**Kick-off: six-axis desktop robot arm**

A firm that rents robotics sets to schools and clubs wants a six-axis servo robot arm with a gripper, small enough for a pupil's desk. It will take 2,000 a year. The sets come back knocked about, are mended and go out again. Any drive must therefore be changeable with hand tools. Pupils will run the arm into the bench and into itself, and a stalled drive must not bend the frame.

What it has to do:

- Carry 50 g with the fingertips at least 320 mm from the waist's turning axis, and hold it there for a minute.
- Pick parts off the bench out to 270 mm from that axis, with the gripper pointing straight down.
- Grip dry parts from 5 to 40 mm wide.
- Turn at least 160 degrees at the waist, and roll the hand as far.

What it has to fit:

- The base takes no more than 125 x 110 mm of a wooden board and is held by 3.5 mm wood screws. Loose leads don't count.
- The arm weighs less than 1 kg without its controller, because pupils carry it.
- The firm keeps its own controllers. They have a 6.6 V rail good for 10 A, a 6 V rail good for 2.1 A, a fuse of up to 3 A in each channel, and a stop switch that cuts both rails. Each channel takes a keyed three-pin plug at 2.54 mm pitch. No other electronics go on the arm.

It works indoors, in the dry.

This is a middle-priced product. Cost matters, but a cheap arm that spends the term in the repair box is no use to the firm.

We are a sheet-metal and light machining shop. There is no budget for press dies or moulds, and assembly is by hand with simple jigs.

---

**1. Full reach sizes the drives**

I take 102 mm from shoulder to elbow and 190 mm from elbow to wrist. The shoulder sits 35 mm ahead of the waist axis and 80 mm above the bench. The elbow stops 54° short of straight, so shoulder to wrist is 268 mm at most. The hand adds 58 mm, which puts the fingertips 326 mm from the shoulder and 361 mm from the waist axis.

There the payload asks 0.05 × 9.81 × 0.326 = 0.16 N m of the shoulder. I estimate 0.62 N m for the arm itself, still to be measured. The sum is 0.78 N m, without the leads.

**2. One hobby servo per joint, small ones at the wrist**

A 25 kg cm servo gives 2.45 N m at 6.8 V, so 2.38 N m on the 6.6 V rail. I allow a third of stall for long holds: 0.79 N m. With the leads left out of the shoulder's 0.78 N m, that isn't shown to be enough. Two geared shoulder servos would double the torque, but they add 60 g plus gears and cost. I keep one for now, but the margin stays open: if the weighed arm with its leads asks for more than 0.79 N m, the shoulder needs that pair or a stronger servo.

Standard servos at pitch, tool roll and grip would add 3 × 46.6 = 140 g, some 280 mm out. That is another 0.38 N m, which fails. Those three are 13.4 g micro servos on the 6 V rail, with 0.2 N m at stall and 0.07 N m for long.

| Axis | Needs | Long rating |
|---|---|---|
| Waist | 0.24 N m (0.024 kg m² at 10 rad/s²) | 0.79 |
| Shoulder | 0.78 N m | 0.79 |
| Elbow | 0.41 N m (95 g at 140 mm, 25 at 200, 50 at 225, 50 at 247) | 0.79 |
| Tube roll | 0.05 N m, hand out sideways | 0.79 |
| Pitch | 0.05 N m | 0.07 |
| Tool roll | about 0.01 N m | 0.07 |

All joints run 1:1, so the servos' own 180° covers the swing asked for.

**3. The waist tips on a ring bearing, not on the servo**

The arm tips the waist with 0.78 + 0.525 × 9.81 × 0.035 = 0.96 N m. A servo's output is held inside a cap 13 mm deep, so it would see at least 74 N. A 6806 bearing, 30 x 42 x 7, takes the tipping instead, and the servo's horn sinks into its bore to save height.

Four M3 screws from under the deck pull a turned hub down onto the inner ring. The hub stops 0.3 mm short of the spacer below, so the screws clamp the ring. Two dowels carry the twist. The outer ring stands in a bored plate and turns with the turret.

**4. The shoulder is held on both sides**

If the hand is blocked sideways, the waist servo twists the shoulder with up to its stall torque, 2.38 N m; a hard knock may give more. On the servo's 13 mm cap alone that is 183 N. The upper arm is therefore a channel 22 mm wide. Its left wall is screwed to the horn, and its right wall runs on an F694 bearing 24 mm from the servo's boss, which brings the load to 99 N. The bearing's axle stands on a cheek inside the channel. The cheek's holes are oversize, so the axle finds the servo's axis before the screws are set.

**5. The elbow servo sits low and drives through a parallelogram**

Placed at the elbow, its 60 g would sit 55 mm further out and add about 0.03 N m at full reach. That would use up the little margin the shoulder has. So it lies in the channel and turns the forearm through a 25 mm crank and a 55 mm link.

The crank stays at least 32° from its dead points. At stall the link carries 2.38 / 0.025 / sin 147.7° = 178 N, which bends the 15.5 mm crank pin with just over 3 N m. The pin is a brass hexagon of 7 mm. Its M4 screw should keep its foot shut up to about 3.6 N m, to be tested. At the rear end of travel the crank clears the waist servo by 1.4 mm; a degree further, on the stop screw, about 0.7 mm is left. The tolerances there have yet to be added up, and the stop screw moved if they exceed it.

The elbow's two F694 bearings share one reamed bore, 17 mm apart, so they line up without fitting.

**6. The forearm rolls as a tube**

The roll servo lies behind a 20 x 1 mm tube, on its axis. A plastic clip bearing in the collar carries the tube 23.5 mm ahead of the horn. It takes 0.39 / 0.0235 = 17 N from the weight, or about 100 N if the elbow stalls, and the anodised tube is its running surface.

**7. Two geared jaws from one servo**

The driven jaw sits on the grip servo and meshes with the idle jaw at 19.5 mm centres, so both close together. A single moving jaw would push each part sideways. The teeth are module 1.5, 13 to the full circle. At 20° that count would be undercut; at 25° the limit is 2 / sin² 25° = 11.2. Two dowels fix the centres, and the 0.25 mm backlash takes up what error is left.

Each finger presses with 0.035 N m / 0.027 m = 1.3 N. That holds 50 g at a friction of 0.19 or more.

**8. Making**

- Bent pieces: 2 mm 5052-H32, laser-cut and folded at 2 mm inside radius, a bend that 6061-T6 would risk cracking at. Holes that must line up across a bend are drilled or reamed afterwards in jigs.
- Flat pieces: 6061-T6, 2 to 5 mm, laser-cut. It holds threads better. Threads, seats and gear teeth are machined after cutting.
- Waist spacer and hub, elbow hub face, tube plugs: turned 6061-T6, with the surfaces that must run true cut in one chucking where possible.
- Crank pin: brass hexagon bar, faced and tapped at both ends.
- Tube: 6063-T6, sawn, drilled and anodised.
- Bought: servos and horns, bearings, standoffs, dowels, sleeves, screws and clips.

**9. Leads**

All seven leads run mostly outside the arm to plugs on the bench, at the left of the base. A hook on the forearm guides the wrist's three. Clips on the upper arm, turret and base take the pull, with slack left at each joint. Leads that are too short get extensions.

**10. Assembly and service**

1. Build the turret round the waist bearing: clamps first, then tie bolts, then the waist servo.
2. Screw the turret to the base from below.
3. Build the upper arm with hub, elbow servo and crank; push it onto the shoulder's spline.
4. Add the shoulder cheek, then its axle, then its screws.
5. Build the forearm; draw it onto the elbow axle and the link pin.
6. Push the wrist into the tube, then fit bracket, idle jaw and driven jaw in mesh.
7. Lay the leads and screw the base down.

Each servo is centred under power before its horn goes on. Every servo is held by screws. The waist servo is the slow one to change: its horn screw is reached from under the base, and I plan to take the upper arm off first.

**11. Check against the brief**

- Reach 320 mm: met, about 360 mm.
- 50 g held there for a minute: to be tested. At full reach the shoulder uses nearly its whole long rating before the leads are counted, so that is no pose to park in.
- Bench picking at 270 mm, pointing down: met, about 300 mm.
- Parts 5 to 40 mm: met, the tips open from under 1 to 44 mm. Oily parts may slip.
- Swing of 160°: met, 180° at waist, tube roll and tool roll. With pitch and tool roll both at their lower ends the idle jaw touches the wrist, so the controller must keep out of that corner. The firm has yet to say whether its controllers can; if not, the wrist needs a stop there.
- Base 125 x 110 mm: met, 110 x 99 mm. The foot slots are 4 mm wide for the 3.5 mm screws.
- Under 1 kg: met by estimate, 830 g.
- Controller: plugs met, keyed with three pins at 2.54 mm; current met by the servos' ratings, with nothing to spare. All stalled, the servos draw 4 × 2.5 = 10 A and 3 × 0.7 = 2.1 A, all that the rails give. Bought servos must be measured, and changed if they draw more.
- Stall without bending the frame: to be tested, first at the crank pin and the wrist. A 3 A fuse won't open at a 2.5 A stall, so it protects the wiring and not the motor. A jammed servo would go on turning 2.5 × 6.6 = 16.5 W into heat and could burn a pupil: safety in a long jam is missed. Before release every channel needs a smaller slow fuse, and its rating has to be found by trial. It must carry normal moves and the minute's hold, which at a third of stall takes the shoulder about 2.5 / 3 = 0.83 A, yet open in a jam before the servo gets too hot to touch. A long jam will then cost a fuse. The model doesn't have these smaller fuses yet.
- Drives changed with hand tools: met by the construction; times to be tested.
- Indoors and dry: met, so the plates stay bare and the joints have no seals.
- Knocks and hire: not shown. A stalled shoulder can force the pitch servo back with 2.38 × 58 / 326 = 0.42 N m, twice its stall torque. Its gears' strength has to be found, and a slipping joint added if they would strip.
- No press dies or moulds: met, our pieces are cut, folded or machined.
- Cost: not costed; to be priced at 2,000 a year before release.

There are no brakes, so the arm sags when the stop switch is pressed, or when the shoulder's or elbow's fuse opens. That stays open: the firm must be asked whether it may sag beside pupils. If not, shoulder and elbow need balance springs.

design.py (build123d, millimetres) builds the pieces and their assembly, and ends with product, the parts list, where each made piece names the folder of its shop programs. Its other words: bodies: what moves as one, the first standing still; joins: how the copies of a body hold; joints: a tree, each at 0 in the pose drawn; loops: pins that close a linkage; couples: gears, screws, belts and cables; cables: drawn only; order: each copy with the way it comes from, and how far; show: about six seconds of the product at work; stands: false if it is held, hung or bolted down; mounted: what a wall, door or bench holds; set: formed after fitting; in_place: wound, tied or threaded where it sits; yearly: how many are made in a year; spec: the ratings, loads, sizes and flows of such a product; drives: what moves each axis; tools: tool points with their payload. Part 1 of 3:

FILE: design.py
"""Six-axis desktop servo arm with a geared pincer gripper.

In the frame of each link x points forward, y to the arm's left and z up.
Side plates are sketched as seen from the arm's right, cross plates as seen from the front.
"""
from functools import cache
from math import acos, cos, degrees, radians, sin, sqrt, tan

from build123d import *


# ---- axes
SHOULDER_X, SHOULDER_Z = 35, 80
UPPER_ARM = 102  # shoulder to elbow
TUBE_OFFSET = 13.5  # elbow to the tube's axis
FOREARM = 190  # elbow to wrist, along the tube
WAIST_ANGLE, LEAN, DROP, PITCH_ANGLE, TOOL_ANGLE = -36, 18.5, 37.5, -34.5, 10

# ---- stock and holes
SHEET, PLATE, THICK, DISC = 2, 3, 4, 5
BEND_R = 2
SETBACK = BEND_R + SHEET  # a square bend takes this much off the outside
M2, M2_5, M3, M4 = 2, 2.5, 3, 4
CLEAR = {M2: 2.4, M2_5: 2.9, M3: 3.4, M4: 4.5}
PITCH = {M2: 0.4, M2_5: 0.45, M3: 0.5, M4: 0.7}
AXLE_HOLE = {M3: 3.2, M4: 4.1}
SPARE_HOLE = 3.2
COUNTERBORE, COUNTERSINK = 6.2, 6.72
PRESS, SEAT_LEAD = 0.01, 0.3  # more interference would pinch the small bearings: flanges and axles hold them captive
TAB_PLAY = 0.3
HEX_CORNERS, HEX_CHAMFER = 1.16, 0.07  # of a hexagon's width across flats
WASHER_T, WASHER, SMALL_WASHER = 0.5, (3.2, 7), (3.2, 6)  # rings: bore and outside
PIN_SHIM, PIN_SHIM_RING = 0.2, (3.05, 6)
JAW_SHIM = 0.5  # holds the idle jaw's flanges wider than the thickest plate, so that the nut loads no bearing endwise
AXLE_SHIM, AXLE_SHIM_RING = 1, (4.05, 8)  # chosen from 0.5 to 1.5 at assembly, so that an axle loads no bearing endwise
SLEEVE, WIDE_SLEEVE = {M3: (3.2, 6), M4: (4.1, 6)}, (4.1, 8)
DOWEL_D, DOWEL_L = 2.5, 10
DOWEL_SEAT, DOWEL_HOLE = DOWEL_D - PRESS, DOWEL_D + 0.1
CLINCH_BODY, CLINCH_SHANK = (7.9, 2), (5.4, 0.9)  # a self-clinching nut M4: diameter and height
RIVET_BODY, RIVET_LIP, RIVET_HOLE = (8, 3), (6.5, 0.5), 5.5  # a rivet bush M3
SHOULDER_AXLE, WRIST_AXLE = 5, 8  # lengths of the shoulders on which the outboard bearings float endwise

# ---- standard servo; z = 0 is the underside of the ears, the output is on z, the lead leaves at +x
SERVO_L, SERVO_W, SERVO_AXIS = 40.4, 20, 10.1
SERVO_MID = SERVO_AXIS - SERVO_L / 2
SERVO_DOWN, SERVO_CAP, SERVO_SEAM, SERVO_UP = 27.5, 6, -1, 11
SERVO_STEP_X, SERVO_STEP = -15, 2.5
SERVO_EARS, SERVO_EAR_W, SERVO_EAR_T = 54.5, 18.6, 2.5
SERVO_HOLE_X, SERVO_HOLE_Y, SERVO_HOLE, SERVO_SLIT = 49.5, 10, 4.5, 2
SERVO_BOSS_D, SERVO_BOSS, SERVO_SPLINE_D, SERVO_SPLINE, SERVO_TEETH = 13, 12, 5.9, 17.5, 25
SERVO_GROMMET, SERVO_LEAD_Z = (4, 4.6, 4), -23
SERVO_CASE_SCREW, SERVO_POCKET = 3.4, (5, 1.8)
SERVO_PLAY, RIB_NOTCH = 0.5, (4, 3)
HORN_D, HORN_T, HORN_HUB_D, HORN_HUB, HORN_FACE, HORN_PCD = 20, 2.5, 8, 14, 19.5, 14
SERVO_HOLES = [(SERVO_MID + i * SERVO_HOLE_X / 2, j * SERVO_HOLE_Y / 2) for i in (1, -1) for j in (1, -1)]

# ---- micro servo, in the same frame
MICRO_L, MICRO_W, MICRO_AXIS = 22.8, 12.4, 6.1
MICRO_MID = MICRO_AXIS - MICRO_L / 2
MICRO_DOWN, MICRO_UP, MICRO_BOSS, MICRO_SPLINE = 18.5, 4.5, 10, 14
MICRO_EARS, MICRO_EAR_T, MICRO_HOLE_X = 32.1, 2.5, 28
MICRO_BOSS_D, MICRO_HUMP_D, MICRO_SPLINE_D, MICRO_TEETH = 11.6, 5.6, 4.8, 21
MICRO_LEAD_Z = -16
MICRO_HUB_D, MICRO_HUB, MICRO_FACE, MICRO_HORN_T, MICRO_PCD = 7, 10.5, 15, 1.5, 11.4
MICRO_HOLES = [(MICRO_MID + i * MICRO_HOLE_X / 2, 0) for i in (1, -1)]
MICRO_HORN_HOLES = [(i * MICRO_PCD / 2, 0) for i in (1, -1)]
MICRO_SCREW_HOLE = 4.4

# ---- bearings: bore, inner ring's rim, outer ring's lip, outside, width, flange and its thickness
B6806 = (30, 33.6, 38.4, 42, 7, 0, 0)
F694 = (4, 6.2, 9.2, 11, 4, 12.5, 1)
MF83 = (3, 4.6, 6.7, 8, 3, 9.2, 0.6)
MF83_OPEN = (*MF83[:4], 2.5, *MF83[5:])
F694_SEAT, MF83_SEAT = F694[3] - PRESS, MF83[3] - PRESS
F694_W, F694_FLANGE, MF83_W, MF83_FLANGE = F694[4], F694[6], MF83[4], MF83[6]
FLANGE_POCKET = F694[5] + 0.5

# ---- base
DECK_Z, DECK_FLAT, SKIRT_BEND = 20, 31, 80
SKIRT_FLAT = (DECK_Z - SHEET - (BEND_R + SETBACK) * (1 - cos(radians(SKIRT_BEND)))) / sin(radians(SKIRT_BEND))
FOOT_FLAT = 10.5
DECK_REAR, DECK_FRONT, DECK_BEND = -63.5, 44, (-50.5, 42)
DECK_WINDOWS, DECK_NOTCH = [(-42.5, -28.5), (20.5, 32.5)], (4.5, 3.5)
FEET_X, FOOT_ROOT, FOOT_TIP, FOOT_WINDOW, FOOT_SLOT = (-51.5, -0.5, 35.5), 21, 15, 9, (9.5, 4)
ARCH = 12  # the skirt's depth between the feet
HORN_ACCESS = 7
DECK_SLOTS, DECK_SLOT_L, DECK_LEAD_SLOT = [(-59.5, 8.5), (39.5, 12)], 5, (-51.5, -46, -6.5, 6.5)
DECK_L_SLOT = [(-54.5, 15), (-51.5, 15), (-51.5, 20), (-40.5, 20), (-40.5, 23.5), (-54.5, 23.5)]
DECK_HOLES = {2.6: [(-48, 16.5), (-41, 16.5), (23, 3)], 3.6: [(23, 8.5)]}
SKIRT_HOLES = {2.8: [(-61.5, 6.5), (-57.2, 4)]}
BASE_CLIP = (-20, 7)  # on the left skirt
KEY_HOLE, KEY_HOLE_R, KEY_HOLE_ANGLES = 5, 25, (70, 110)  # the waist turns each race screw over one of these

# ---- waist
WAIST_SPACER = 6
RACE_Z = DECK_Z + WAIST_SPACER
RACE_TOP = RACE_Z + B6806[4]
RACE_BORE, RACE_RING_D, RACE_PLAY, RACE_SEAT_DEPTH = 38.5, 45, 0.02, 1.5
RACE_SEAT = B6806[3] + RACE_PLAY  # bored for the 6806
RACE_RING_TOP = RACE_Z + RACE_SEAT_DEPTH
RACE_SCREW_X, RACE_SCREW_INSET = 23, 3  # from the turret's plates
HUB_FLANGE_D, HUB_FLANGE, HUB_FLOOR, HUB_GAP = 33, 1.5, 2.5, 0.3
HUB_MOUTH_D, HUB_MOUTH = 27, 0.8  # clears the boss on the servo's gear cap
WAIST_PILOT_D, WAIST_PILOT, WAIST_PILOT_PLAY, WAIST_DOWEL_PCD = 24, 2.3, 0.05, 16  # the hub's pilot in the spacer
WAIST_HUB_Z = RACE_Z + HUB_GAP - WAIST_PILOT
WAIST_HORN_Z = WAIST_HUB_Z + HUB_FLOOR
WAIST_SERVO_Z = WAIST_HORN_Z + HORN_FACE
MOUNT_Z = WAIST_SERVO_Z - SERVO_EAR_T - THICK

# ---- turret
SHOULDER_PLATE_Y, TURRET_SIDE_Y = -11, 14.5  # their inner faces
CLAMP_TOE, CLAMP_TAB = 19.5, (24.5, 28.5)
MOUNT_TAB, MOUNT_REAR_TAB, MOUNT_FINGER_X, MOUNT_X = (12, 17), (-13, -7), -23, (-39, 19)
TURRET_REAR, TURRET_FOOT = -27, 31
TIE_BOLTS = [(-17.8, 35.8), (17.8, 35.8)]  # drawn tight after the race screws
CHEEK_STANDOFF = 22
CHEEK_Y = SHOULDER_PLATE_Y - THICK - CHEEK_STANDOFF
CHEEK_POST, STOP_SCREW = (-23, -22), (-13, -2.5)  # from the shoulder's axis
STOP_SLEEVE = 3
CHEEK_HOLE = AXLE_HOLE[M4]  # oversize: the axle puts the cheek on the servo's axis before its three screws are set
CHEEK_BEND_Z, CHEEK_FLANGE = -39.5, 12
CHEEK_SCREWS = [(-y, x) for x, y in SERVO_HOLES[2:]] + [CHEEK_POST]
PLATE_HOLES = {SPARE_HOLE: [(49.5, 69), (49.5, 61)]}
SIDE_HOLES, TURRET_CLIP = {SPARE_HOLE: [(35.5, 40.5)], 2.4: [(9.5, 72), (11.5, 68), (19.5, 51), (21.5, 47)]}, (11, 61)
SIDE_SLOT_AT, SIDE_SLOT, SIDE_NOTCH_AT, SIDE_NOTCH = (-25.5, 42), (7, 3), (20, 59), 5
CHEEK_HOLES = {SPARE_HOLE: [(-27.5, -14), (5.5, -14.5)], 5: [(12.5, -18), (3, -24)], 2.6: [(-15.3, -35)]}
CHEEK_SLOT, CHEEK_SLOT_AT, CHEEK_BEND_SPANS = (5, 9, 1.8), (-11.5, -26.5), [(-6, 0), (7, 14)]
SHOULDER_SERVO_Y = SHOULDER_PLATE_Y + SERVO_EAR_T

# ---- upper arm
ARM_INNER_Y = SHOULDER_SERVO_Y - HORN_FACE + HORN_T + SHEET  # the channel's left face
ARM_GAP = 18
ARM_W = ARM_GAP + 2 * SHEET
ARM_OUTER_Y = ARM_INNER_Y - ARM_W
WEB_X, WEB_TILT, WEB_FROM, WEB_TO = 15, 5, 10.5, 93
ARM_NOSE_R, ARM_HORN_R, SHOULDER_HORN_TURN, HORN_PILOT = 8, 11, 25, HORN_HUB_D + 0.1
ARM_STANDOFFS, LEAD_POST, POST_L = [(15, 82.5), (10.5, 29.5)], (-19.5, 86.5), 12
HUB_D, HUB_RECESS_R, HUB_PCD, HUB_INNER_PCD, HUB_NOTCH = 31, 17, 21, 23, 5.8
HUB_PILOT, BARREL_PLAY, BARREL = 13.5, 0.03, SHEET + THICK + 2 * DISC  # the hub face's barrel, through three discs and the wall
HUB_OUTER_TURN, HUB_INNER_TURN, HUB_SINK = 30, 105, 2
HUB_SLOT_TURN, HUB_SLOT_W, HUB_SLOT_ARC = 90, 5, 46
CRANK, LINK, PIN_ANGLE = 25, 55, 196  # a parallelogram, whose crank clears the waist servo at the rear stop
LINK_EYE, LINK_BAR, LINK_NECK, CRANK_EYE, CRANK_NECK = 5.5, 4.5, 10, 4.5, 5.5
CRANK_STANDOFF, CRANK_FLATS, CRANK_NOSE = 15.5, 7, (5, 1)  # the nose touches the bearing's inner ring only
CRANK_THREADS, CRANK_DRILL = {M4: 8.2, M3: 6}, 9.5
HUB_TAB, HUB_TAB_ANGLE = 5, 72
ELBOW_SERVO_X, ELBOW_SERVO_TILT = -5.5, 12.5
ELBOW_SERVO_Z = UPPER_ARM - sqrt(LINK**2 - ELBOW_SERVO_X**2)
CRANK_ANGLE = PIN_ANGLE - LEAN - DROP
LINK_ANGLE = degrees(acos(-ELBOW_SERVO_X / LINK))
CRANK_Y = ARM_INNER_Y + HORN_FACE

# ---- forearm; x = 0 is above the elbow
HOUSING_Y = 16.5  # the cheeks' inner faces
HOUSING_OUT = HOUSING_Y + PLATE
HOUSING_REAR, HOUSING_FRONT, HOUSING_TOP = -25.5, 34.5, 11.5
BULKHEAD_X, BULKHEAD_SCREWS = -3.5, (6.3, -0.7)
NUT_LAND, NUT_POCKET = 2, (2.9, 5.7)  # T-slots for M3 nuts
COLLAR_X, COLLAR_R, COLLAR_SCREW_X, COLLAR_SCREWS, COLLAR_BEND = 35.5, 13.5, 27.5, (4, -3), (-6.5, 11)
HOUSING_SINK, HOUSING_HOLES = 1, {SPARE_HOLE: [(-21.2, -9.5), (-17, -13.7)]}
BUSH_SEAT, BUSH_FLANGE, BUSH_BARB, BUSH_SLIT, BUSH_PLAY = 22, (25, 1), (22.8, 1), 2.8, 0.1
HOOK_EYE, HOOK_D, HOOK_BORE, HOOK_MOUTH = (31.5, -13.5), 13, 7.6, 3
COLLAR_EYE, COLLAR_EYE_D, COLLAR_MOUTH, COLLAR_RELIEF = (9, -23.5), 5.5, 2.5, (-1.5, 6)
TUBE_D, TUBE_WALL, TUBE_TO = 20, 1, 147
TUBE_BORE = TUBE_D - 2 * TUBE_WALL
PLUG_L, PLUG_PLAY, PLUG_BORE, PLUG_PCD, PLUG_SCREW = 12, 0.2, 6.5, 13, 7
PLUG_RIM_D, PLUG_RIM = 21, 2
ROLL_HORN_FACE = 18.5
ROLL_SERVO_X = BULKHEAD_X - PLATE / 2 - SERVO_EAR_T
TUBE_FROM = ROLL_SERVO_X + ROLL_HORN_FACE  # from and to the plugs' outer faces
TUBE_SCREWS = (TUBE_FROM + PLUG_SCREW, TUBE_TO - PLUG_SCREW)

# ---- wrist; the origin is on the pitch axis
FORK_Y = 16  # the cheeks' inner faces
FORK_OUT = FORK_Y + THICK
FORK_REAR = TUBE_TO - FOREARM
FORK_SCREWS, FORK_SINK = [(-36, 5), (-36, -5)], 2.2
FORK_BEND, FORK_RELIEF, FORK_HOLES_AT, FORK_HOLE_PITCH = 8.5, 2.5, (-2.5, 10.8), 6.5
TONGUE_Z, TONGUE_W, TONGUE_L, TIE_SLOT_AT, TIE_SLOT = 13, 15, 19, (3.5, 13), (6.5, 3)
PITCH_SERVO_Y = -FORK_OUT - MICRO_EAR_T
CRADLE_Y = -PITCH_SERVO_Y - (MICRO_FACE - MICRO_HORN_T) + SHEET  # its outer faces; the horn's arm lies inside the wall
CRADLE_X, CRADLE_FLOOR, CRADLE_TOP, CRADLE_PILOT = (-12.5, 23.5), -6.5, 6, MICRO_HUB_D + 0.1

# ---- gripper
TOOL_SERVO_Z = CRADLE_FLOOR + MICRO_EAR_T
FLANGE_Z = TOOL_SERVO_Z - MICRO_FACE
BRACKET_X, BRACKET_Y, BRACKET_BOTTOM = 7, (-16.5, 20), -44
JAW_Z, JAW_Y = -30, -MICRO_MID
JAW_X = BRACKET_X - MICRO_EAR_T + MICRO_FACE
MODULE, TEETH, BACKLASH, PRESSURE_ANGLE = 1.5, 13, 0.25, 25  # at 25 degrees 13 teeth need no undercut
JAW_SPAN = MODULE * TEETH
JAW_TIP_R, JAW_ROOT_R = MODULE * (TEETH / 2 + 1), MODULE * (TEETH / 2 - 1.25)
JAW_SECTOR, JAW_BACK_R, JAW_HORN_TURN = (120, 240), 9.5, -20
JAW_GAPS = {1: 5, -1: 4}  # of the driven and the idle jaw
JAW_SCREW_HOLE, JAW_SINK = 2.1, 1.5  # the spline's screw centres the driven jaw
GAP_ROOT_R = 0.8  # the cutter's round at the teeth's roots
JAW_SLOT_AT, JAW_SLOT, JAW_SLOT_ANGLE, JAW_HOLES = (12.5, -4.5), (8, 3), -42, {SPARE_HOLE: [(-1, 6.5)]}
IDLER_Y = JAW_Y - JAW_SPAN
IDLER_SPACER, PIVOT_SLEEVE, IDLER_ROW = 5, 3, -40.5
IDLER_POSTS, IDLER_DOWELS = [[(y, IDLER_ROW) for y in pair] for pair in ((-8, -1.5), (-12.5, 3))]  # the dowels fix the gears' centres
IDLER_X = BRACKET_X + SHEET + IDLER_SPACER
IDLE_JAW_X = IDLER_X + SHEET + PIVOT_SLEEVE + MF83_FLANGE
FINGER_SCREWS = [(16.7, -11), (16.7, -17.5)]  # outward and up from a jaw's pivot; through the finger's thread into a thin lock nut
FINGER_OUT, FINGER_L, FINGER_Z = 11.5, 17, (-20.5, -7.5)
TIP_SCREWS, TIP_SCREW_Z, TIP_BEND_Z, TIP_BEND = (7.5, 13.5), -17, -21.5, 55  # behind the jaw
TIP_TEETH, TIP_PITCH, TIP_ROOT, TIP_POINT = 3, 4.5, 5.5, 8.5

# ---- leads
WIRE, WIRE_COLOURS = 1.3, ("#4a2418", "#c8261c", "#f39a1e")  # ground, supply, signal
LEAD_BEND = 5
PLUG, PLUG_PITCH, PLUG_ROW, PLUG_TURN = (8, 14, 2.7), 8.5, (-56, 64), 60  # behind the waist's sweep
TAPE, WRAP = (4.2, 2.8, 5), (6, 8, 5)
ARM_CLIP_D, TURRET_CLIP_D, BASE_CLIP_D, CLIP_T, CLIP_W = 6, 7, 10, 0.8, 7  # strain relief for four, five and all seven leads

# ---- the links' frames
WORLD = Pos()
TURRET = Rot(0, 0, WAIST_ANGLE)
SHOULDER = TURRET * Pos(SHOULDER_X, 0, SHOULDER_Z)
UPPER = SHOULDER * Rot(0, -LEAN, 0)
ELBOW = UPPER * Pos(0, 0, UPPER_ARM) * Rot(0, LEAN + DROP, 0)
FORE = ELBOW * Pos(0, 0, TUBE_OFFSET)
WRIST = FORE * Pos(FOREARM, 0, 0)
CRADLE = WRIST * Rot(0, PITCH_ANGLE, 0)
HAND = CRADLE * Rot(0, 0, TOOL_ANGLE)
FRONT, BACK, LEFT, RIGHT, UP, DOWN = (1, 0, 0), (-1, 0, 0), (0, 1, 0), (0, -1, 0), (0, 0, 1), (0, 0, -1)
UNDERSIDE = Plane((0, 0, 0), z_dir=DOWN)
ON_BASE, HANGING = (Align.CENTER, Align.CENTER, Align.MIN), (Align.CENTER, Align.CENTER, Align.MAX)


# ======== sketching and sheet-metal helpers

def polar(radius, angle, centre=(0, 0)):
    return (centre[0] + radius * cos(radians(angle)), centre[1] + radius * sin(radians(angle)))


def circle_of(diameter, count, start=0, centre=(0, 0)):
    return [polar(diameter / 2, start + k * 360 / count, centre) for k in range(count)]


def outline(corners, radius=1):
    """A polygon with rounded corners; a corner's third number is its own radius."""
    with BuildSketch() as shape:
        Polygon(*[corner[:2] for corner in corners], align=None)
        for x, y, *own in corners:
            if r := own[0] if own else radius:
                fillet(shape.vertices().sort_by_distance((x, y, 0))[0], r)
    return shape.sketch


def both_sides(half):
    """The corners of one half, followed by their mirror image in x = 0."""
    return [*half, *[(-x, *rest) for x, *rest in reversed(half)]]


def window(x0, x1, y0, y1, radius=0):
    return outline([(x0, y0), (x1, y0), (x1, y1), (x0, y1)], radius)


def holes(diameter, places):
    """Cuts round holes in the sketch that is being drawn."""
    with Locations(*places):
        Circle(diameter / 2, mode=Mode.SUBTRACT)


def spare_holes(table):
    """Holes for accessories and cable ties, listed by diameter."""
    for diameter, places in table.items():
        holes(diameter, places)


def seats(diameter, depth, *places):
    """Reamed holes with a lead-in chamfer, as a body to subtract."""
    with BuildPart() as tool:
        with Locations(*places):
            Cylinder(diameter / 2, depth, align=HANGING)
            Cone(diameter / 2, diameter / 2 + SEAT_LEAD, SEAT_LEAD, align=HANGING)
    return tool.part


def hexagon_bar(flats, length, turn=0):
    with BuildPart() as bar:
        Cylinder(HEX_CORNERS * flats / 2, length, align=ON_BASE)
        chamfer(bar.edges().filter_by(GeomType.CIRCLE), HEX_CHAMFER * flats)
        with BuildSketch():
            RegularPolygon(flats / 2, 6, major_radius=False, rotation=turn)
        extrude(amount=length, mode=Mode.INTERSECT)
    return bar.part


def bend_line(point, outward):
    """Where a sheet that lies on z = 0 starts to bend: y points to the flange, x along the line."""
    return Plane(origin=(*point, 0), x_dir=(*polar(1, outward - 90), 0), z_dir=UP)


def bend_axis(line, angle):
    return Axis(line.origin + line.z_dir * (SETBACK if angle > 0 else -BEND_R), line.x_dir * (1 if angle > 0 else -1))


def bend(line, angle, spans):
    """The bent metal along those spans of the line; a positive angle folds up."""
    with BuildPart() as metal:
        with BuildSketch(Plane(line.origin, x_dir=line.x_dir, z_dir=-line.y_dir)):
            for start, end in spans:
                add(window(start, end, 0, SHEET))
        revolve(axis=bend_axis(line, angle), revolution_arc=abs(angle))
    return metal.part


def flange(line, angle, beyond=0):
    """The plane of the flange after a bend, with y = 0 that far beyond the bend's end."""
    axis = bend_axis(line, angle)
    origin = Vertex(*line.origin).rotate(axis, abs(angle)).center()
    z_dir = line.z_dir.rotate(Axis((0, 0, 0), axis.direction), abs(angle))
    return Plane(origin + z_dir.cross(line.x_dir) * beyond, x_dir=line.x_dir, z_dir=z_dir)


def servo_window(notch=RIB_NOTCH):
    """The cut-out for a standard servo (40 x 20 case), with notches for the ribs on its ears."""
    with BuildSketch() as cut:
        with Locations((SERVO_MID, 0)):
            Rectangle(SERVO_L + SERVO_PLAY, SERVO_W + SERVO_PLAY)
            RectangleRounded(SERVO_L + 2 * notch[0], notch[1], 1)
    return cut.sketch


def micro_window(radius=0):
    """The cut-out for a micro servo (22.8 x 12.4 case)."""
    half_l, half_w = (MICRO_L + SERVO_PLAY) / 2, (MICRO_W + SERVO_PLAY) / 2
    return window(MICRO_MID - half_l, MICRO_MID + half_l, -half_w, half_w, radius)


def tab_slot(span, z, thickness):
    """The tab lies on the slot's floor."""
    return window(span[0] - TAB_PLAY / 2, span[1] + TAB_PLAY / 2, z, z + thickness + TAB_PLAY)


def placed(place, points):
    return [tuple((place * Pos(*point)).position)[:2] for point in points]


# ======== base and waist

DECK_EDGE = bend_line((0, DECK_FLAT), 90)
SKIRT = flange(DECK_EDGE, -SKIRT_BEND)
BASE_CLIP_SEAT = SKIRT.location * Pos(*BASE_CLIP, SHEET)
WAIST_SCREWS, WAIST_DOWELS = circle_of(HORN_PCD, 4), circle_of(WAIST_DOWEL_PCD, 2, 45)


def make_base():
    skirt_edge = flange(DECK_EDGE, -SKIRT_BEND, SKIRT_FLAT)
    (rear, front), (first, second) = DECK_BEND, DECK_WINDOWS
    roots = [(x - FOOT_ROOT / 2, x + FOOT_ROOT / 2) for x in FEET_X]
    with BuildPart() as base:
        with BuildSketch():
            add(outline([(DECK_REAR, 0, 0), (DECK_FRONT, 0, 0), (DECK_FRONT, 17), (39.5, 17), (39.5, 23), (front, 28), (front, DECK_FLAT, 0),
                         (rear, DECK_FLAT, 0), (rear, 28), (DECK_REAR, 28)]))
            with Locations(*[(sum(span) / 2, DECK_FLAT) for span in DECK_WINDOWS]):
                RectangleRounded(DECK_NOTCH[0], 2 * DECK_NOTCH[1], 1, mode=Mode.SUBTRACT)
            add(outline(DECK_L_SLOT), mode=Mode.SUBTRACT)
            with Locations(*DECK_SLOTS):
                SlotOverall(DECK_SLOT_L, SPARE_HOLE, mode=Mode.SUBTRACT)
            spare_holes(DECK_HOLES)
        extrude(amount=SHEET)
        add(bend(DECK_EDGE, -SKIRT_BEND, [(rear, first[0]), (first[1], second[0]), (second[1], front)]))
        with BuildSketch(SKIRT):
            add(outline([(rear, 0, 0), (front, 0, 0), (front, 2), (roots[2][1], 7.5), (roots[2][1], SKIRT_FLAT, 0), (roots[0][0], SKIRT_FLAT, 0),
                         (-64, 12), (-64.5, 4.5), (-57, 0.3), (-54, 2.6), (rear, 2)]))
            for start, end in DECK_WINDOWS:
                add(window(start, end, -2, 2.5, 1.5), mode=Mode.SUBTRACT)
            for left, right in zip(roots, roots[1:]):
                add(window(left[1], right[0], ARCH, ARCH + 4, 1.2), mode=Mode.SUBTRACT)
            for x in FEET_X:
                add(window(x - FOOT_WINDOW / 2, x + FOOT_WINDOW / 2, ARCH - 1, ARCH + 4, 1.2), mode=Mode.SUBTRACT)
            spare_holes(SKIRT_HOLES)
        extrude(amount=SHEET)
        for x, (start, end) in zip(FEET_X, roots):
            add(bend(skirt_edge, SKIRT_BEND, [(start, x - FOOT_WINDOW / 2), (x + FOOT_WINDOW / 2, end)]))
        with BuildSketch(flange(skirt_edge, SKIRT_BEND)):
            with Locations(*[(x, 0) for x in FEET_X]):
                add(outline(both_sides([(FOOT_ROOT / 2, 0, 0), (FOOT_TIP / 2, FOOT_FLAT)])))
                with Locations((0, FOOT_FLAT / 2)):
                    SlotOverall(*FOOT_SLOT, mode=Mode.SUBTRACT)  # for bench screws of 3.5
        extrude(amount=SHEET)
        mirror(about=Plane.XZ)
        with BuildSketch():
            add(window(*DECK_LEAD_SLOT, 1))
            Circle(HORN_ACCESS / 2)
            with Locations(*WAIST_SCREWS):
                Circle(CLEAR[M3] / 2)
            with Locations(*[polar(KEY_HOLE_R, angle) for angle in KEY_HOLE_ANGLES]):
                Circle(KEY_HOLE / 2)
        extrude(amount=SHEET, mode=Mode.SUBTRACT)
        add(seats(DOWEL_HOLE, SHEET, *[(x, y, SHEET) for x, y in WAIST_DOWELS]), mode=Mode.SUBTRACT)
        with Locations(BASE_CLIP_SEAT):
            Hole(M3 / 2, SHEET)
    return base.part


HUB_SPIGOT, HUB_SPIGOT_D, HUB_POCKET_D, LEAD_IN = B6806[4] - HUB_GAP, B6806[0] - RACE_PLAY, HORN_D + 0.1, 0.4
SPACER_FLOOR = WAIST_SPACER - WAIST_PILOT


def make_waist_spacer():
    """Its rim carries the inner ring, its recess centres the hub, and its two dowels clock deck and hub."""
    with BuildPart() as spacer:
        with BuildSketch(Plane.XZ):
            Polygon((HORN_ACCESS / 2, 0), (HUB_FLANGE_D / 2, 0), (HUB_FLANGE_D / 2, WAIST_SPACER), (WAIST_PILOT_D / 2 + LEAD_IN, WAIST_SPACER),
                    (WAIST_PILOT_D / 2, WAIST_SPACER - LEAD_IN), (WAIST_PILOT_D / 2, SPACER_FLOOR), (HORN_ACCESS / 2, SPACER_FLOOR), align=None)
        revolve(axis=Axis.Z)
        with Locations(*WAIST_SCREWS):
            Hole(CLEAR[M3] / 2)
        add(seats(DOWEL_SEAT, SPACER_FLOOR, *[UNDERSIDE.shift_origin((x, y, 0)) for x, y in WAIST_DOWELS]), mode=Mode.SUBTRACT)
    return spacer.part


def make_waist_hub():
    """Pulled down by the horn's screws, its flange clamps the inner ring."""
    pilot, seat = (WAIST_PILOT_D - WAIST_PILOT_PLAY) / 2, WAIST_PILOT + HUB_SPIGOT
    top, mouth = seat + HUB_FLANGE, seat + HUB_FLANGE - HUB_MOUTH
    with BuildPart() as hub:
        with BuildSketch(Plane.XZ):
            Polygon((HORN_ACCESS / 2, 0), (pilot - LEAD_IN, 0), (pilot, LEAD_IN), (pilot, WAIST_PILOT),
                    (HUB_SPIGOT_D / 2 - LEAD_IN, WAIST_PILOT), (HUB_SPIGOT_D / 2, WAIST_PILOT + LEAD_IN), (HUB_SPIGOT_D / 2, seat),
                    (HUB_FLANGE_D / 2, seat), (HUB_FLANGE_D / 2, top), (HUB_MOUTH_D / 2, top), (HUB_MOUTH_D / 2, mouth),
                    (HUB_POCKET_D / 2 + LEAD_IN, mouth), (HUB_POCKET_D / 2, mouth - LEAD_IN), (HUB_POCKET_D / 2, HUB_FLOOR), (HORN_ACCESS / 2, HUB_FLOOR), align=None)
        revolve(axis=Axis.Z)
        with Locations(*WAIST_SCREWS):
            Hole(CLEAR[M3] / 2)
        add(seats(DOWEL_HOLE, HUB_FLOOR, *[UNDERSIDE.shift_origin((x, y, 0)) for x, y in WAIST_DOWELS]), mode=Mode.SUBTRACT)
    return hub.part


RACE_SCREWS = [(side * RACE_SCREW_X, y) for side in (1, -1) for y in (TURRET_SIDE_Y - RACE_SCREW_INSET, SHOULDER_PLATE_Y + RACE_SCREW_INSET)]


def make_race_ring(seat=True):
    """The outer ring stands on the shoulder of its bored seat, and the turret's plates on its ears."""
    with BuildPart() as ring:
        with BuildSketch():
            Circle(RACE_RING_D / 2)
            add(window(-CLAMP_TAB[1], CLAMP_TAB[1], SHOULDER_PLATE_Y - THICK, TURRET_SIDE_Y + SHEET, 2))
            holes(RACE_BORE, [(0, 0)])
            holes(AXLE_HOLE[M3], RACE_SCREWS)
        extrude(amount=PLATE)
        if seat:
            add(seats(RACE_SEAT, RACE_SEAT_DEPTH, (0, 0, PLATE)), mode=Mode.SUBTRACT)
    return ring.part


def make_race_clamp():
    """A strap clamp on three points, with its screws between them: the toe holds the outer ring down, the tabs hold the turret's plates down."""
    right, left = SHOULDER_PLATE_Y, TURRET_SIDE_Y
    with BuildPart() as clamp:
        with BuildSketch():
            add(window(CLAMP_TOE, CLAMP_TAB[1], right, left, 0.8))
            add(window(*CLAMP_TAB, right - THICK, left + SHEET, 0.5))
            holes(M3, RACE_SCREWS[:2])
        extrude(amount=PLATE)
    return clamp.part


def make_waist_mount():
    right, left = SHOULDER_PLATE_Y, TURRET_SIDE_Y
    rear, front = MOUNT_X
    side = -(SERVO_W + SERVO_PLAY) / 2
    with BuildPart() as mount:
        with BuildSketch():
            add(outline([(rear, -6.5), (-30, right - THICK), (MOUNT_FINGER_X, right - THICK), (MOUNT_FINGER_X, side, 0), (MOUNT_FINGER_X, 0, 0),
                         (SERVO_AXIS + SERVO_PLAY / 2, 0, 0), (SERVO_AXIS + SERVO_PLAY / 2, right, 0), (front, right), (front, left), (-34, left), (rear, 8.5)]))
            add(window(*MOUNT_TAB, right - THICK, left + SHEET, 0.5))
            add(window(*MOUNT_REAR_TAB, left - 1, left + SHEET, 0.5))
            add(servo_window(), mode=Mode.SUBTRACT)
            holes(M4, SERVO_HOLES)
        extrude(amount=THICK)
    return mount.part


CLAMP_SLOTS = [CLAMP_TAB, (-CLAMP_TAB[1], -CLAMP_TAB[0])]


def turret_foot(arch):
    """A turret plate stands on the race ring's ears; it clears the bearing, and arches over the hub that far to each side."""
    over = RACE_TOP + HUB_GAP
    return both_sides([(-TURRET_FOOT, RACE_RING_TOP), (-19, RACE_RING_TOP), (-19, over), (-arch, over), (1.5 - arch, 35.5)])


def make_shoulder_plate():
    servo = Location((SHOULDER_X, SHOULDER_Z), 90)
    ears = placed(servo, SERVO_HOLES)
    with BuildPart() as plate:
        with BuildSketch():
            add(outline([*turret_foot(15), (34, 34.5), (44, 34.5), (44, 50), (44, 56, 0), (53, 56, 2), (53, 83.5), (44, 99), (26, 99), (13, 80), (5, 55),
                         (TURRET_REAR, 55), (TURRET_REAR, 38.5), (-TURRET_FOOT, 38.5)]))
            with Locations(servo):
                add(servo_window(), mode=Mode.SUBTRACT)
            for span in CLAMP_SLOTS:
                add(tab_slot(span, RACE_TOP, PLATE), mode=Mode.SUBTRACT)
            for span in (MOUNT_TAB, (MOUNT_X[0], MOUNT_FINGER_X)):
                add(tab_slot(span, MOUNT_Z, THICK), mode=Mode.SUBTRACT)
            holes(M4, ears[:2])
            holes(CLEAR[M3], ears[2:])
            holes(AXLE_HOLE[M3], TIE_BOLTS)
            holes(M3, [(SHOULDER_X + CHEEK_POST[0], SHOULDER_Z + CHEEK_POST[1])])
            spare_holes(PLATE_HOLES)
        extrude(amount=THICK)
    return plate.part


def make_turret_side():
    with BuildPart() as side:
        with BuildSketch():
            key_notch = [(33.5, 45), (31.5, 42.5), (27.5, 42.5)]  # lets a key reach the shoulder servo's lower screws
            add(outline([*turret_foot(11.5), (38, 30.5), (40, 39), (38, 45), *key_notch, (12, 75), (2, 75), (-3, 49), (-32, 49), (-32, 32)]))
            for span in CLAMP_SLOTS:
                add(tab_slot(span, RACE_TOP, PLATE), mode=Mode.SUBTRACT)
            for span in (MOUNT_TAB, MOUNT_REAR_TAB):
                add(tab_slot(span, MOUNT_Z, THICK), mode=Mode.SUBTRACT)
            holes(AXLE_HOLE[M3], TIE_BOLTS)
            holes(M3, [TURRET_CLIP])
            holes(SIDE_NOTCH, [SIDE_NOTCH_AT])
            with Locations(SIDE_SLOT_AT):
                SlotOverall(*SIDE_SLOT, mode=Mode.SUBTRACT)
            spare_holes(SIDE_HOLES)
        extrude(amount=SHEET)
    return side.part


def make_shoulder_cheek():
    edge, relief = bend_line((0, CHEEK_BEND_Z), -90), CHEEK_BEND_Z + 1
    (start, _), (_, end) = CHEEK_BEND_SPANS
    with BuildPart() as cheek:
        with BuildSketch():
            add(outline([(-30.5, -10.5), (-24.5, -10.5), (-22.5, -12.5), (-15.5, -13), (-14.5, -8), (-17.5, -4.5), (-17.5, 0), (-14, 2.5), (0.5, 6, 3),
                         (17.5, -14.5), (17.5, -23.5), (12, -25), (10, -29, 4), (11.5, -33.5), (11.5, relief), (-start, relief, 0),
                         (-start, CHEEK_BEND_Z, 0), (-end, CHEEK_BEND_Z, 0), (-end, relief, 0), (-18.5, relief), (-18.5, -30), (-28.5, -23), (-30.5, -18.5)]))
            with Locations(CHEEK_SLOT_AT):
                RectangleRounded(*CHEEK_SLOT, mode=Mode.SUBTRACT)
            holes(RIVET_HOLE, [(0, 0)])
            holes(CLEAR[M4], [STOP_SCREW])
            holes(CHEEK_HOLE, CHEEK_SCREWS)
            spare_holes(CHEEK_HOLES)
        extrude(amount=SHEET)
        add(bend(edge, -90, CHEEK_BEND_SPANS))
        with BuildSketch(flange(edge, -90)):
            add(outline([(start, 0, 0), (end, 0, 0), (end, CHEEK_FLANGE), (-11.5, CHEEK_FLANGE), (-11.5, 1), (start, 1, 0)]))
        extrude(amount=SHEET)
    return cheek.part


# ======== upper arm and elbow

ELBOW_BAY = Location((ELBOW_SERVO_X, ELBOW_SERVO_Z), -90 - ELBOW_SERVO_TILT)
ELBOW_EARS = placed(ELBOW_BAY, SERVO_HOLES)
SHOULDER_HORN_SCREWS = circle_of(HORN_PCD, 4, SHOULDER_HORN_TURN)
HUB_OUTER_SCREWS, HUB_INNER_SCREWS = circle_of(HUB_PCD, 3, HUB_OUTER_TURN), circle_of(HUB_INNER_PCD, 3, HUB_INNER_TURN)
HUB_SLOTS = [(HUB_SLOT_TURN + 120 * k - HUB_SLOT_ARC / 2, HUB_SLOT_TURN + 120 * k + HUB_SLOT_ARC / 2) for k in range(3)]


def make_upper_arm():
    """A channel: the outer wall lies on z = 0, the web and the inner wall hang below it."""
    web_start = polar(WEB_X - SETBACK, -WEB_TILT)
    low, high = [(*polar(run, 90 - WEB_TILT, web_start), 0) for run in (WEB_FROM, WEB_TO)]
    edge, span, web = bend_line(web_start, -WEB_TILT), (-WEB_TO, -WEB_FROM), ARM_W - 2 * SETBACK
    elbow = (0, UPPER_ARM)
    with BuildPart() as arm:
        with BuildSketch() as wall:
            add(outline([(0, 0, 0), (*polar(ARM_NOSE_R, -20), 0), low, high, (16.5, 104, 0), (0, UPPER_ARM, 0), (-13, 112, 0), (-28.5, 107.5), (-30.5, 102.5),
                         (-27.5, 84.5), (-25.5, 81.5), (-26, 79), (-22, 56), (-20, 39), (-17.5, 29), (-15.5, 21.5), (-11, 19.5), (-4, 5, 0)]))
            Circle(ARM_NOSE_R)
            holes(2 * HUB_RECESS_R, [elbow])
            fillet([wall.vertices().sort_by_distance((*polar(HUB_RECESS_R, a, elbow), 0))[0] for a in (0, 145)], 0.4)
            with Locations(ELBOW_BAY):
                add(servo_window((6.5, 3)), mode=Mode.SUBTRACT)
                add(window(SERVO_AXIS - 2, SERVO_AXIS + 10, -4, 4, 1), mode=Mode.SUBTRACT)  # the lead turns in here
            holes(CLEAR[M3], [*ARM_STANDOFFS, LEAD_POST])
            holes(SPARE_HOLE, ELBOW_EARS[2:])  # for the key
        extrude(amount=SHEET)
        add(bend(edge, -90, [span]))
        with BuildSketch(flange(edge, -90)):
            add(window(*span, 0, web))
        extrude(amount=SHEET)
        add(bend(flange(edge, -90, web), -90, [span]))
        with BuildSketch(Plane.XY.offset(-ARM_GAP - SHEET)):
            add(outline([(-ARM_HORN_R, 0, 0), (ARM_HORN_R, 0, 0), low, high, (14.5, 106, 0), (-15, 104, 0), (-12, 90, 6), (-11.5, 76, 6), (-21, 46, 6), (-20, 33, 6), (-12, 22, 6)]))
            Circle(ARM_HORN_R)
            with Locations(elbow):
                Circle(HUB_D / 2)
                with PolarLocations(HUB_D / 2 - 1, 1, HUB_TAB_ANGLE):
                    RectangleRounded(HUB_TAB, HUB_TAB, 0.8)
            with Locations(ELBOW_BAY):
                add(servo_window((3, 3)), mode=Mode.SUBTRACT)
                add(window(SERVO_AXIS - 2, SERVO_AXIS + 4.8, -2.5, 2.5, 0.5), mode=Mode.SUBTRACT)  # passes the servo's grommet
            holes(HORN_PILOT, [(0, 0)])
            holes(AXLE_HOLE[M3], SHOULDER_HORN_SCREWS)
            holes(AXLE_HOLE[M3], ELBOW_EARS)
            holes(CLEAR[M3], ARM_STANDOFFS)
        extrude(amount=SHEET)
        add(seats(F694_SEAT, SHEET, (0, 0, SHEET)), mode=Mode.SUBTRACT)
        add(seats(HUB_PILOT, SHEET, (*elbow, -ARM_GAP)), mode=Mode.SUBTRACT)
        with Locations(*[Plane((*screw, SHEET - ARM_W), z_dir=DOWN) for screw in circle_of(HUB_INNER_PCD, 3, HUB_INNER_TURN, elbow)]):
            CounterSinkHole(CLEAR[M3] / 2, COUNTERSINK / 2, SHEET, 90)  # the forearm sweeps over these heads
    return arm.part


def make_hub_face():
    """Both elbow bearings sit in the one reamed bore of its barrel, which also centres the discs."""
    with BuildPart() as hub:
        with BuildSketch():
            Circle(HUB_D / 2)
            for start, end in HUB_SLOTS:
                SlotArc(Edge.make_circle(HUB_PCD / 2, start_angle=start, end_angle=end), HUB_SLOT_W, mode=Mode.SUBTRACT)
        extrude(amount=THICK)
        Cylinder((HUB_PILOT - BARREL_PLAY) / 2, BARREL, align=HANGING)
        chamfer(hub.edges().group_by(Axis.Z)[0], SEAT_LEAD)
        with Locations(Plane.XY.offset(THICK)):
            Hole(FLANGE_POCKET / 2, F694_FLANGE)
            with Locations(*HUB_OUTER_SCREWS):
                CounterBoreHole(CLEAR[M3] / 2, COUNTERBORE / 2, HUB_SINK)
        add(seats(F694_SEAT, BARREL, (0, 0, THICK - F694_FLANGE), UNDERSIDE.offset(BARREL)), mode=Mode.SUBTRACT)
    return hub.part


def make_hub_notched_disc():
    """Its notches hold the nuts of the inner screws by their flats."""
    with BuildPart() as disc:
        with BuildSketch():
            Circle(HUB_D / 2)
            with PolarLocations(HUB_INNER_PCD / 2, 3, HUB_INNER_TURN):
                RegularPolygon(HUB_NOTCH / 2, 6, major_radius=False, mode=Mode.SUBTRACT)
                Rectangle(HUB_NOTCH, HUB_NOTCH, align=(Align.MIN, Align.CENTER), mode=Mode.SUBTRACT)
            holes(CLEAR[M3], HUB_OUTER_SCREWS)
        extrude(amount=DISC)
        add(seats(HUB_PILOT, DISC, (0, 0, DISC)), mode=Mode.SUBTRACT)
    return disc.part


def make_hub_tapped_disc():
    with BuildPart() as disc:
        with BuildSketch():
            Circle(HUB_D / 2)
            holes(M3, HUB_OUTER_SCREWS)
            holes(CLEAR[M3], HUB_INNER_SCREWS)
        extrude(amount=DISC)
        add(seats(HUB_PILOT, DISC, (0, 0, DISC)), mode=Mode.SUBTRACT)
    return disc.part


def make_hub_inner_disc():
    with BuildPart() as disc:
        with BuildSketch():
            Circle(HUB_D / 2)
            holes(CLEAR[M3], HUB_OUTER_SCREWS + HUB_INNER_SCREWS)
        extrude(amount=THICK)
        add(seats(HUB_PILOT, THICK, (0, 0, THICK)), mode=Mode.SUBTRACT)
    return disc.part


def make_crank():
    with BuildPart() as crank:
        with BuildSketch():
            Circle(HORN_D / 2 + 0.5)
            add(outline([(5, 9, 0), (14, CRANK_NECK, 6), (CRANK, CRANK_EYE, 0), (CRANK, -CRANK_EYE, 0), (14, -CRANK_NECK, 6), (5, -9, 0)]))
            with Locations((CRANK, 0)):
                Circle(CRANK_EYE)
            holes(HORN_ACCESS, [(0, 0)])
            holes(AXLE_HOLE[M3], circle_of(HORN_PCD, 4))
            holes(AXLE_HOLE[M4], [(CRANK, 0)])
        extrude(amount=PLATE)
    return crank.part

def make_crank_standoff():
    """The crank pin. Its M4 screw, at 2.5 N m, keeps its foot shut up to 3.6 N m; the stalled servo bends it with 3.1."""
    with BuildPart() as pin:
        add(hexagon_bar(CRANK_FLATS, CRANK_STANDOFF - CRANK_NOSE[1]))
        Cylinder(CRANK_NOSE[0] / 2, CRANK_STANDOFF, align=ON_BASE)
        Hole((M3 - PITCH[M3]) / 2)
        with Locations(UNDERSIDE):
            Hole((M4 - PITCH[M4]) / 2, CRANK_DRILL)
            Hole(M4 / 2, CRANK_THREADS[M4])
        with Locations((0, 0, CRANK_STANDOFF)):
            Hole(M3 / 2, CRANK_THREADS[M3])
    return pin.part


def make_link():
    """Its bearings go in from opposite sides, so that their flanges hold it both ways."""
    eyes, inner = [(0, 0), (LINK, 0)], LINK_EYE - LINK_BAR
    with BuildPart() as link:
        with BuildSketch():
            add(outline([(0, LINK_EYE, 0), (0, -LINK_BAR, 0), (LINK_NECK, inner, 6), (LINK - LINK_NECK, inner, 6), (LINK, -LINK_BAR, 0), (LINK, LINK_EYE, 0)]))
            with Locations(*eyes):
                Circle(LINK_EYE)
        extrude(amount=SHEET)
        add(seats(MF83_SEAT, SHEET, UNDERSIDE, (LINK, 0, SHEET)), mode=Mode.SUBTRACT)
    return link.part


# ======== forearm

HOUSING_BACK = [(HOUSING_REAR, 7.5), (-19, 7.5), (-16, HOUSING_TOP), (0, HOUSING_TOP), (1, 10), (8.5, 10), (10, HOUSING_TOP), (HOUSING_FRONT, HOUSING_TOP), (HOUSING_FRONT, -7)]
HOUSING_WINDOW = (14, 20.5, 0, 5, 1.2)
ELBOW_AXLE = (0, -TUBE_OFFSET)
LINK_PIN = polar(CRANK, PIN_ANGLE, ELBOW_AXLE)
BULKHEAD_HOLES = [(BULKHEAD_X, z) for z in BULKHEAD_SCREWS]
COLLAR_HOLES = [(COLLAR_SCREW_X, z) for z in COLLAR_SCREWS]


def make_elbow_cheek():
    with BuildPart() as cheek:
        with BuildSketch():
            add(outline([*HOUSING_BACK, (24, -9.5), (6, -20), (-18, -20), (-23, -25.5, 3), (-29.5, -24.5, 3), (-29.5, -17.5, 3), (HOUSING_REAR, -13)]))
            add(window(*HOUSING_WINDOW), mode=Mode.SUBTRACT)
            holes(CLEAR[M3], BULKHEAD_HOLES)
            holes(CLINCH_SHANK[0], [ELBOW_AXLE])
            holes(M3, [LINK_PIN])
        extrude(amount=PLATE)
        with Locations((*COLLAR_HOLES[0], PLATE)):
            CounterBoreHole(CLEAR[M3] / 2, COUNTERBORE / 2, HOUSING_SINK)
    return cheek.part


def make_housing_cheek():
    with BuildPart() as cheek:
        with BuildSketch():
            add(outline([*HOUSING_BACK, (22.5, -8.5), (-3, -14.5), (-3, -18), (-20, -18), (HOUSING_REAR, -13)]))
            add(window(*HOUSING_WINDOW), mode=Mode.SUBTRACT)
            holes(CLEAR[M3], BULKHEAD_HOLES + COLLAR_HOLES)
            spare_holes(HOUSING_HOLES)
        extrude(amount=PLATE)
    return cheek.part


def make_roll_bulkhead():
    servo, pocket = Location((0, 0), 90), HOUSING_Y - NUT_LAND
    with BuildPart() as bulkhead:
        with BuildSketch():
            add(outline(both_sides([(8, 19), (9.5, 16), (13.5, 14), (HOUSING_Y, 11.5), (HOUSING_Y, -6), (12.7, -6), (12.7, -32), (8.5, -39)]), 0.8))
            with Locations(servo):
                add(servo_window(), mode=Mode.SUBTRACT)
            holes(M4, placed(servo, SERVO_HOLES))  # 0.75 d long: they strip at 4 kN, ten times the preload on the plastic ears
            for side in (1, -1):
                for z in BULKHEAD_SCREWS:
                    with Locations((side * (pocket - NUT_POCKET[0] / 2), z)):
                        Rectangle(*NUT_POCKET, mode=Mode.SUBTRACT)
                    with Locations((side * HOUSING_Y, z)):
                        Rectangle(2 * NUT_LAND + 1, SPARE_HOLE, mode=Mode.SUBTRACT)
        extrude(amount=PLATE)
    return bulkhead.part


def make_collar():
    flat, (low, high) = HOUSING_Y - SETBACK, COLLAR_BEND
    edge, ear = bend_line((flat, 0), 0), COLLAR_X - SETBACK - COLLAR_SCREW_X
    with BuildPart() as collar:
        add(bend(edge, -90, [(-high, -COLLAR_RELIEF[1]), (-COLLAR_RELIEF[0], -low)]))
        with BuildSketch(flange(edge, -90)):
            add(outline([(-high, 0, 0), (-low, 0, 0), (-low, ear + 4), (-high, ear + 4)], 2))
            holes(CLEAR[M3], [(-z, ear) for z in COLLAR_SCREWS])
        extrude(amount=SHEET)
        mirror(about=Plane.YZ)
        with BuildSketch():
            Circle(COLLAR_R)
            add(window(-flat, flat, -COLLAR_R, COLLAR_R), mode=Mode.INTERSECT)
            add(outline(both_sides([(flat, high, 0), (flat, low - 2), (14.5, -12.5), (11, -16)])))
            add(outline([(7, -15, 0), (7, -18), (4, -20), (4, -28.5), (15, -28.5), (15, -20), (11, -15, 0)]))  # a spare hook for a tool's lead or hose
            with Locations(COLLAR_EYE):
                Circle(COLLAR_EYE_D / 2, mode=Mode.SUBTRACT)
                Rectangle(COLLAR_EYE_D + 1, COLLAR_MOUTH, align=(Align.MAX, Align.CENTER), mode=Mode.SUBTRACT)
        extrude(amount=SHEET)
        add(seats(BUSH_SEAT, SHEET, UNDERSIDE), mode=Mode.SUBTRACT)
    return collar.part


def make_lead_hook():
    with BuildPart() as hook:
        with BuildSketch():
            add(outline([(23, 8.5), (32, 8.5), (32, -4), (36.5, -9.5, 0), (27, -11, 0), (23, -6.5)], 1.5))
            with Locations(HOOK_EYE):
                Circle(HOOK_D / 2)
                Circle(HOOK_BORE / 2, mode=Mode.SUBTRACT)
                Rectangle(HOOK_D, HOOK_MOUTH, align=(Align.MAX, Align.CENTER), mode=Mode.SUBTRACT)
            holes(CLEAR[M3], COLLAR_HOLES)
        extrude(amount=PLATE)
    return hook.part


def make_tube():
    with BuildPart() as tube:
        with BuildSketch(Plane.YZ.offset(TUBE_FROM + PLUG_RIM)):
            Circle(TUBE_D / 2)
            Circle(TUBE_BORE / 2, mode=Mode.SUBTRACT)
        extrude(amount=TUBE_TO - TUBE_FROM - 2 * PLUG_RIM)
        with Locations(*[(x, 0, -TUBE_D / 2) for x in TUBE_SCREWS]):
            Cylinder(AXLE_HOLE[M3] / 2, 4 * TUBE_WALL, mode=Mode.SUBTRACT)
    return tube.part


PLUG_D, PLUG_HOLES = TUBE_BORE - PLUG_PLAY, circle_of(PLUG_PCD, 4, 45)


def make_tube_plug():
    with BuildPart() as plug:
        Cylinder(PLUG_D / 2, PLUG_L, align=ON_BASE)
        Cylinder(PLUG_RIM_D / 2, PLUG_RIM, align=ON_BASE)
        for end in (0, -1):
            chamfer(plug.edges().group_by(Axis.Z)[end], LEAD_IN)
        Hole(PLUG_BORE / 2)
        with Locations(*PLUG_HOLES):
            Hole(M2_5 / 2)
        with Locations(Plane((PLUG_D / 2, 0, PLUG_SCREW), z_dir=FRONT)):
            Hole(M3 / 2, PLUG_D / 2)
    return plug.part


# ======== wrist

FORK_OUTLINE = [(-43.5, 10.5), (-43.5, -8.5), (-39.5, -11.5), (5, -11.5, 3), (13.5, -5, 3), (13.5, 11, 3), (9.5, 14.5, 3), (-16.5, 14.5), (-18.5, 12), (-30, 12), (-32, 14), (-39.5, 14)]
FORK_WINDOW = (-29.3, -24.3, 4.8, 9.2, 1.2)


def make_fork_bulkhead():
    side_edge, top_edge = bend_line((FORK_Y - SETBACK, 0), 0), bend_line((0, TONGUE_Z - SETBACK), 90)
    flat, top, half = FORK_Y - SETBACK, TONGUE_Z - SETBACK, TONGUE_W / 2
    with BuildPart() as bulkhead:
        with BuildSketch():
            add(outline([(0, top, 0), (half, top, 0), (flat, FORK_BEND, 0), (flat, -FORK_BEND, 0), (8, -11), (0, -11, 0)]))
            holes(CLEAR[M2_5], PLUG_HOLES[::3])
        extrude(amount=SHEET)
        add(bend(side_edge, 90, [(-FORK_BEND, -FORK_RELIEF), (FORK_RELIEF, FORK_BEND)]))
        ear = FORK_SCREWS[0][0] - FORK_REAR - SETBACK
        with BuildSketch(flange(side_edge, 90)):
            add(outline(both_sides([(FORK_BEND, 0, 0), (FORK_BEND, ear + 4)]), 2))
            holes(CLEAR[M3], [(z, ear) for _, z in FORK_SCREWS])
        extrude(amount=SHEET)
        add(bend(top_edge, 90, [(FORK_RELIEF, half)]))
        with BuildSketch(flange(top_edge, 90)):
            add(outline([(0, 0, 0), (half, 0, 0), (half, TONGUE_L - 2.5), (half - 2.5, TONGUE_L), (0, TONGUE_L, 0)]))
            add(window(-FORK_RELIEF, FORK_RELIEF, -2, FORK_RELIEF, 1), mode=Mode.SUBTRACT)
            with Locations(TIE_SLOT_AT):
                SlotOverall(*TIE_SLOT, rotation=90, mode=Mode.SUBTRACT)
        extrude(amount=SHEET)
        mirror(about=Plane.YZ)
        Hole(PLUG_BORE / 2)
    return bulkhead.part


def make_fork_servo_cheek():
    with BuildPart() as cheek:
        with BuildSketch():
            add(outline(FORK_OUTLINE))
            add(window(*FORK_WINDOW), mode=Mode.SUBTRACT)
            add(micro_window(), mode=Mode.SUBTRACT)
            holes(M2, MICRO_HOLES)
            with Locations(FORK_HOLES_AT):
                with GridLocations(FORK_HOLE_PITCH, 0, 3, 1):
                    Circle(CLEAR[M3] / 2, mode=Mode.SUBTRACT)
        extrude(amount=THICK)
        with Locations(*[(x, z, THICK) for x, z in FORK_SCREWS]):
            CounterBoreHole(CLEAR[M3] / 2, COUNTERBORE / 2, FORK_SINK)
    return cheek.part


def make_fork_bearing_cheek():
    """Its outer face lies on z = 0."""
    with BuildPart() as cheek:
        with BuildSketch():
            add(outline(FORK_OUTLINE))
            add(window(*FORK_WINDOW), mode=Mode.SUBTRACT)
        extrude(amount=THICK)
        add(seats(F694_SEAT, THICK, UNDERSIDE), mode=Mode.SUBTRACT)
        with Locations(*[Plane((x, z, 0), z_dir=DOWN) for x, z in FORK_SCREWS]):
            CounterBoreHole(CLEAR[M3] / 2, COUNTERBORE / 2, FORK_SINK)
    return cheek.part


CRADLE_BAY, CRADLE_BAY_R = Location((0, 0), 180), 1.1


def make_cradle(bay=True):
    """The floor's underside lies on z = 0. The servo's bay is milled after bending."""
    flat, (rear, front) = CRADLE_Y - SETBACK, CRADLE_X
    edge, axis_z = bend_line((0, flat), 90), SHEET - CRADLE_FLOOR
    wall = CRADLE_TOP + axis_z - SETBACK
    with BuildPart() as cradle:
        add(bend(edge, 90, [CRADLE_X]))
        with BuildSketch(flange(edge, 90)):
            add(outline([(rear, 0, 0), (front, 0, 0), (front, wall - 4.5), (front - 4, wall), (rear + 4, wall), (rear, wall - 4.5)]))
        extrude(amount=SHEET)
        mirror(about=Plane.XZ)
        with BuildSketch():
            add(window(rear, front, -flat, flat))
            if bay:
                add(CRADLE_BAY * micro_window(CRADLE_BAY_R), mode=Mode.SUBTRACT)
            holes(M2, placed(CRADLE_BAY, MICRO_HOLES))
        extrude(amount=SHEET)
        with Locations(Plane((0, -CRADLE_Y, axis_z), x_dir=FRONT, z_dir=RIGHT)):  # for the horn
            Hole(CRADLE_PILOT / 2, SHEET)
            with Locations(*MICRO_HORN_HOLES):
                Hole(M2 / 2, SHEET)
        with Locations(Plane((0, CRADLE_Y, axis_z), x_dir=FRONT, z_dir=LEFT)):  # for the axle's bush, and for the key to the horn's screws
            Hole(RIVET_HOLE / 2, SHEET)
            with Locations(*MICRO_HORN_HOLES):
                Hole(SPARE_HOLE / 2, SHEET)
    return cradle.part


# ======== gripper

GRIP_BAY = Location((JAW_Y, JAW_Z))


def make_gripper_bracket():
    (right, left), top, half = BRACKET_Y, FLANGE_Z - SETBACK, (MICRO_L + SERVO_PLAY) / 2
    edge, axis = bend_line((0, top), 90), BRACKET_X - BEND_R
    with BuildPart() as bracket:
        with BuildSketch():
            add(outline([(right, top, 0), (-half, top, 0), (-half, JAW_Z, 0), (half, JAW_Z, 0), (half, top, 0), (left, top, 0), (left, -35), (15, -40.5),
                         (7.5, -40.5), (5, BRACKET_BOTTOM), (-13.5, BRACKET_BOTTOM), (right, -39)]))
            with Locations(GRIP_BAY):
                add(micro_window(), mode=Mode.SUBTRACT)
            add(window(-half, half, JAW_Z, top), mode=Mode.SUBTRACT)
            holes(M2, placed(GRIP_BAY, MICRO_HOLES))
            holes(CLEAR[M3], IDLER_POSTS)
        extrude(amount=SHEET)
        add(seats(DOWEL_SEAT, SHEET, *[(y, z, SHEET) for y, z in IDLER_DOWELS]), mode=Mode.SUBTRACT)
        add(bend(edge, -90, [(right, -half), (half, left)]))
        with BuildSketch(flange(edge, -90)):
            add(outline([(right, 0, 0), (left, 0, 0), (left, 5), (8, 16), (-7, 16), (right, 9)]))
            holes(MICRO_SCREW_HOLE, [(0, axis)])
            holes(M2, [(x, axis) for x, _ in MICRO_HORN_HOLES])
        extrude(amount=SHEET)
    return bracket.part


def make_idler_plate():
    with BuildPart() as plate:
        with BuildSketch():
            add(outline([(IDLER_Y - 3.5, JAW_Z + 3.5), (IDLER_Y + 4, JAW_Z + 3.5), (-3, -37), (6, -37), (6, BRACKET_BOTTOM), (-13.5, BRACKET_BOTTOM), (IDLER_Y - 3.5, -37)], 2))
            holes(M3, [(IDLER_Y, JAW_Z), *IDLER_POSTS])
        extrude(amount=SHEET)
        add(seats(DOWEL_HOLE, SHEET, *[UNDERSIDE.shift_origin((y, z, 0)) for y, z in IDLER_DOWELS]), mode=Mode.SUBTRACT)
    return plate.part


def gap_flank():
    """Five points from foot to tip of the involute, on one side of a tooth gap that lies on +x."""
    pitch_r = JAW_SPAN / 2
    base_r = pitch_r * cos(radians(PRESSURE_ANGLE))
    involute = lambda r: degrees(tan(acos(base_r / r)) - acos(base_r / r))
    half = 90 / TEETH + degrees(BACKLASH / 4 / pitch_r) - involute(pitch_r)
    return [polar(r, half + involute(r)) for r in (base_r, (base_r + pitch_r) / 2, pitch_r, pitch_r + MODULE / 2, JAW_TIP_R + 0.3)]
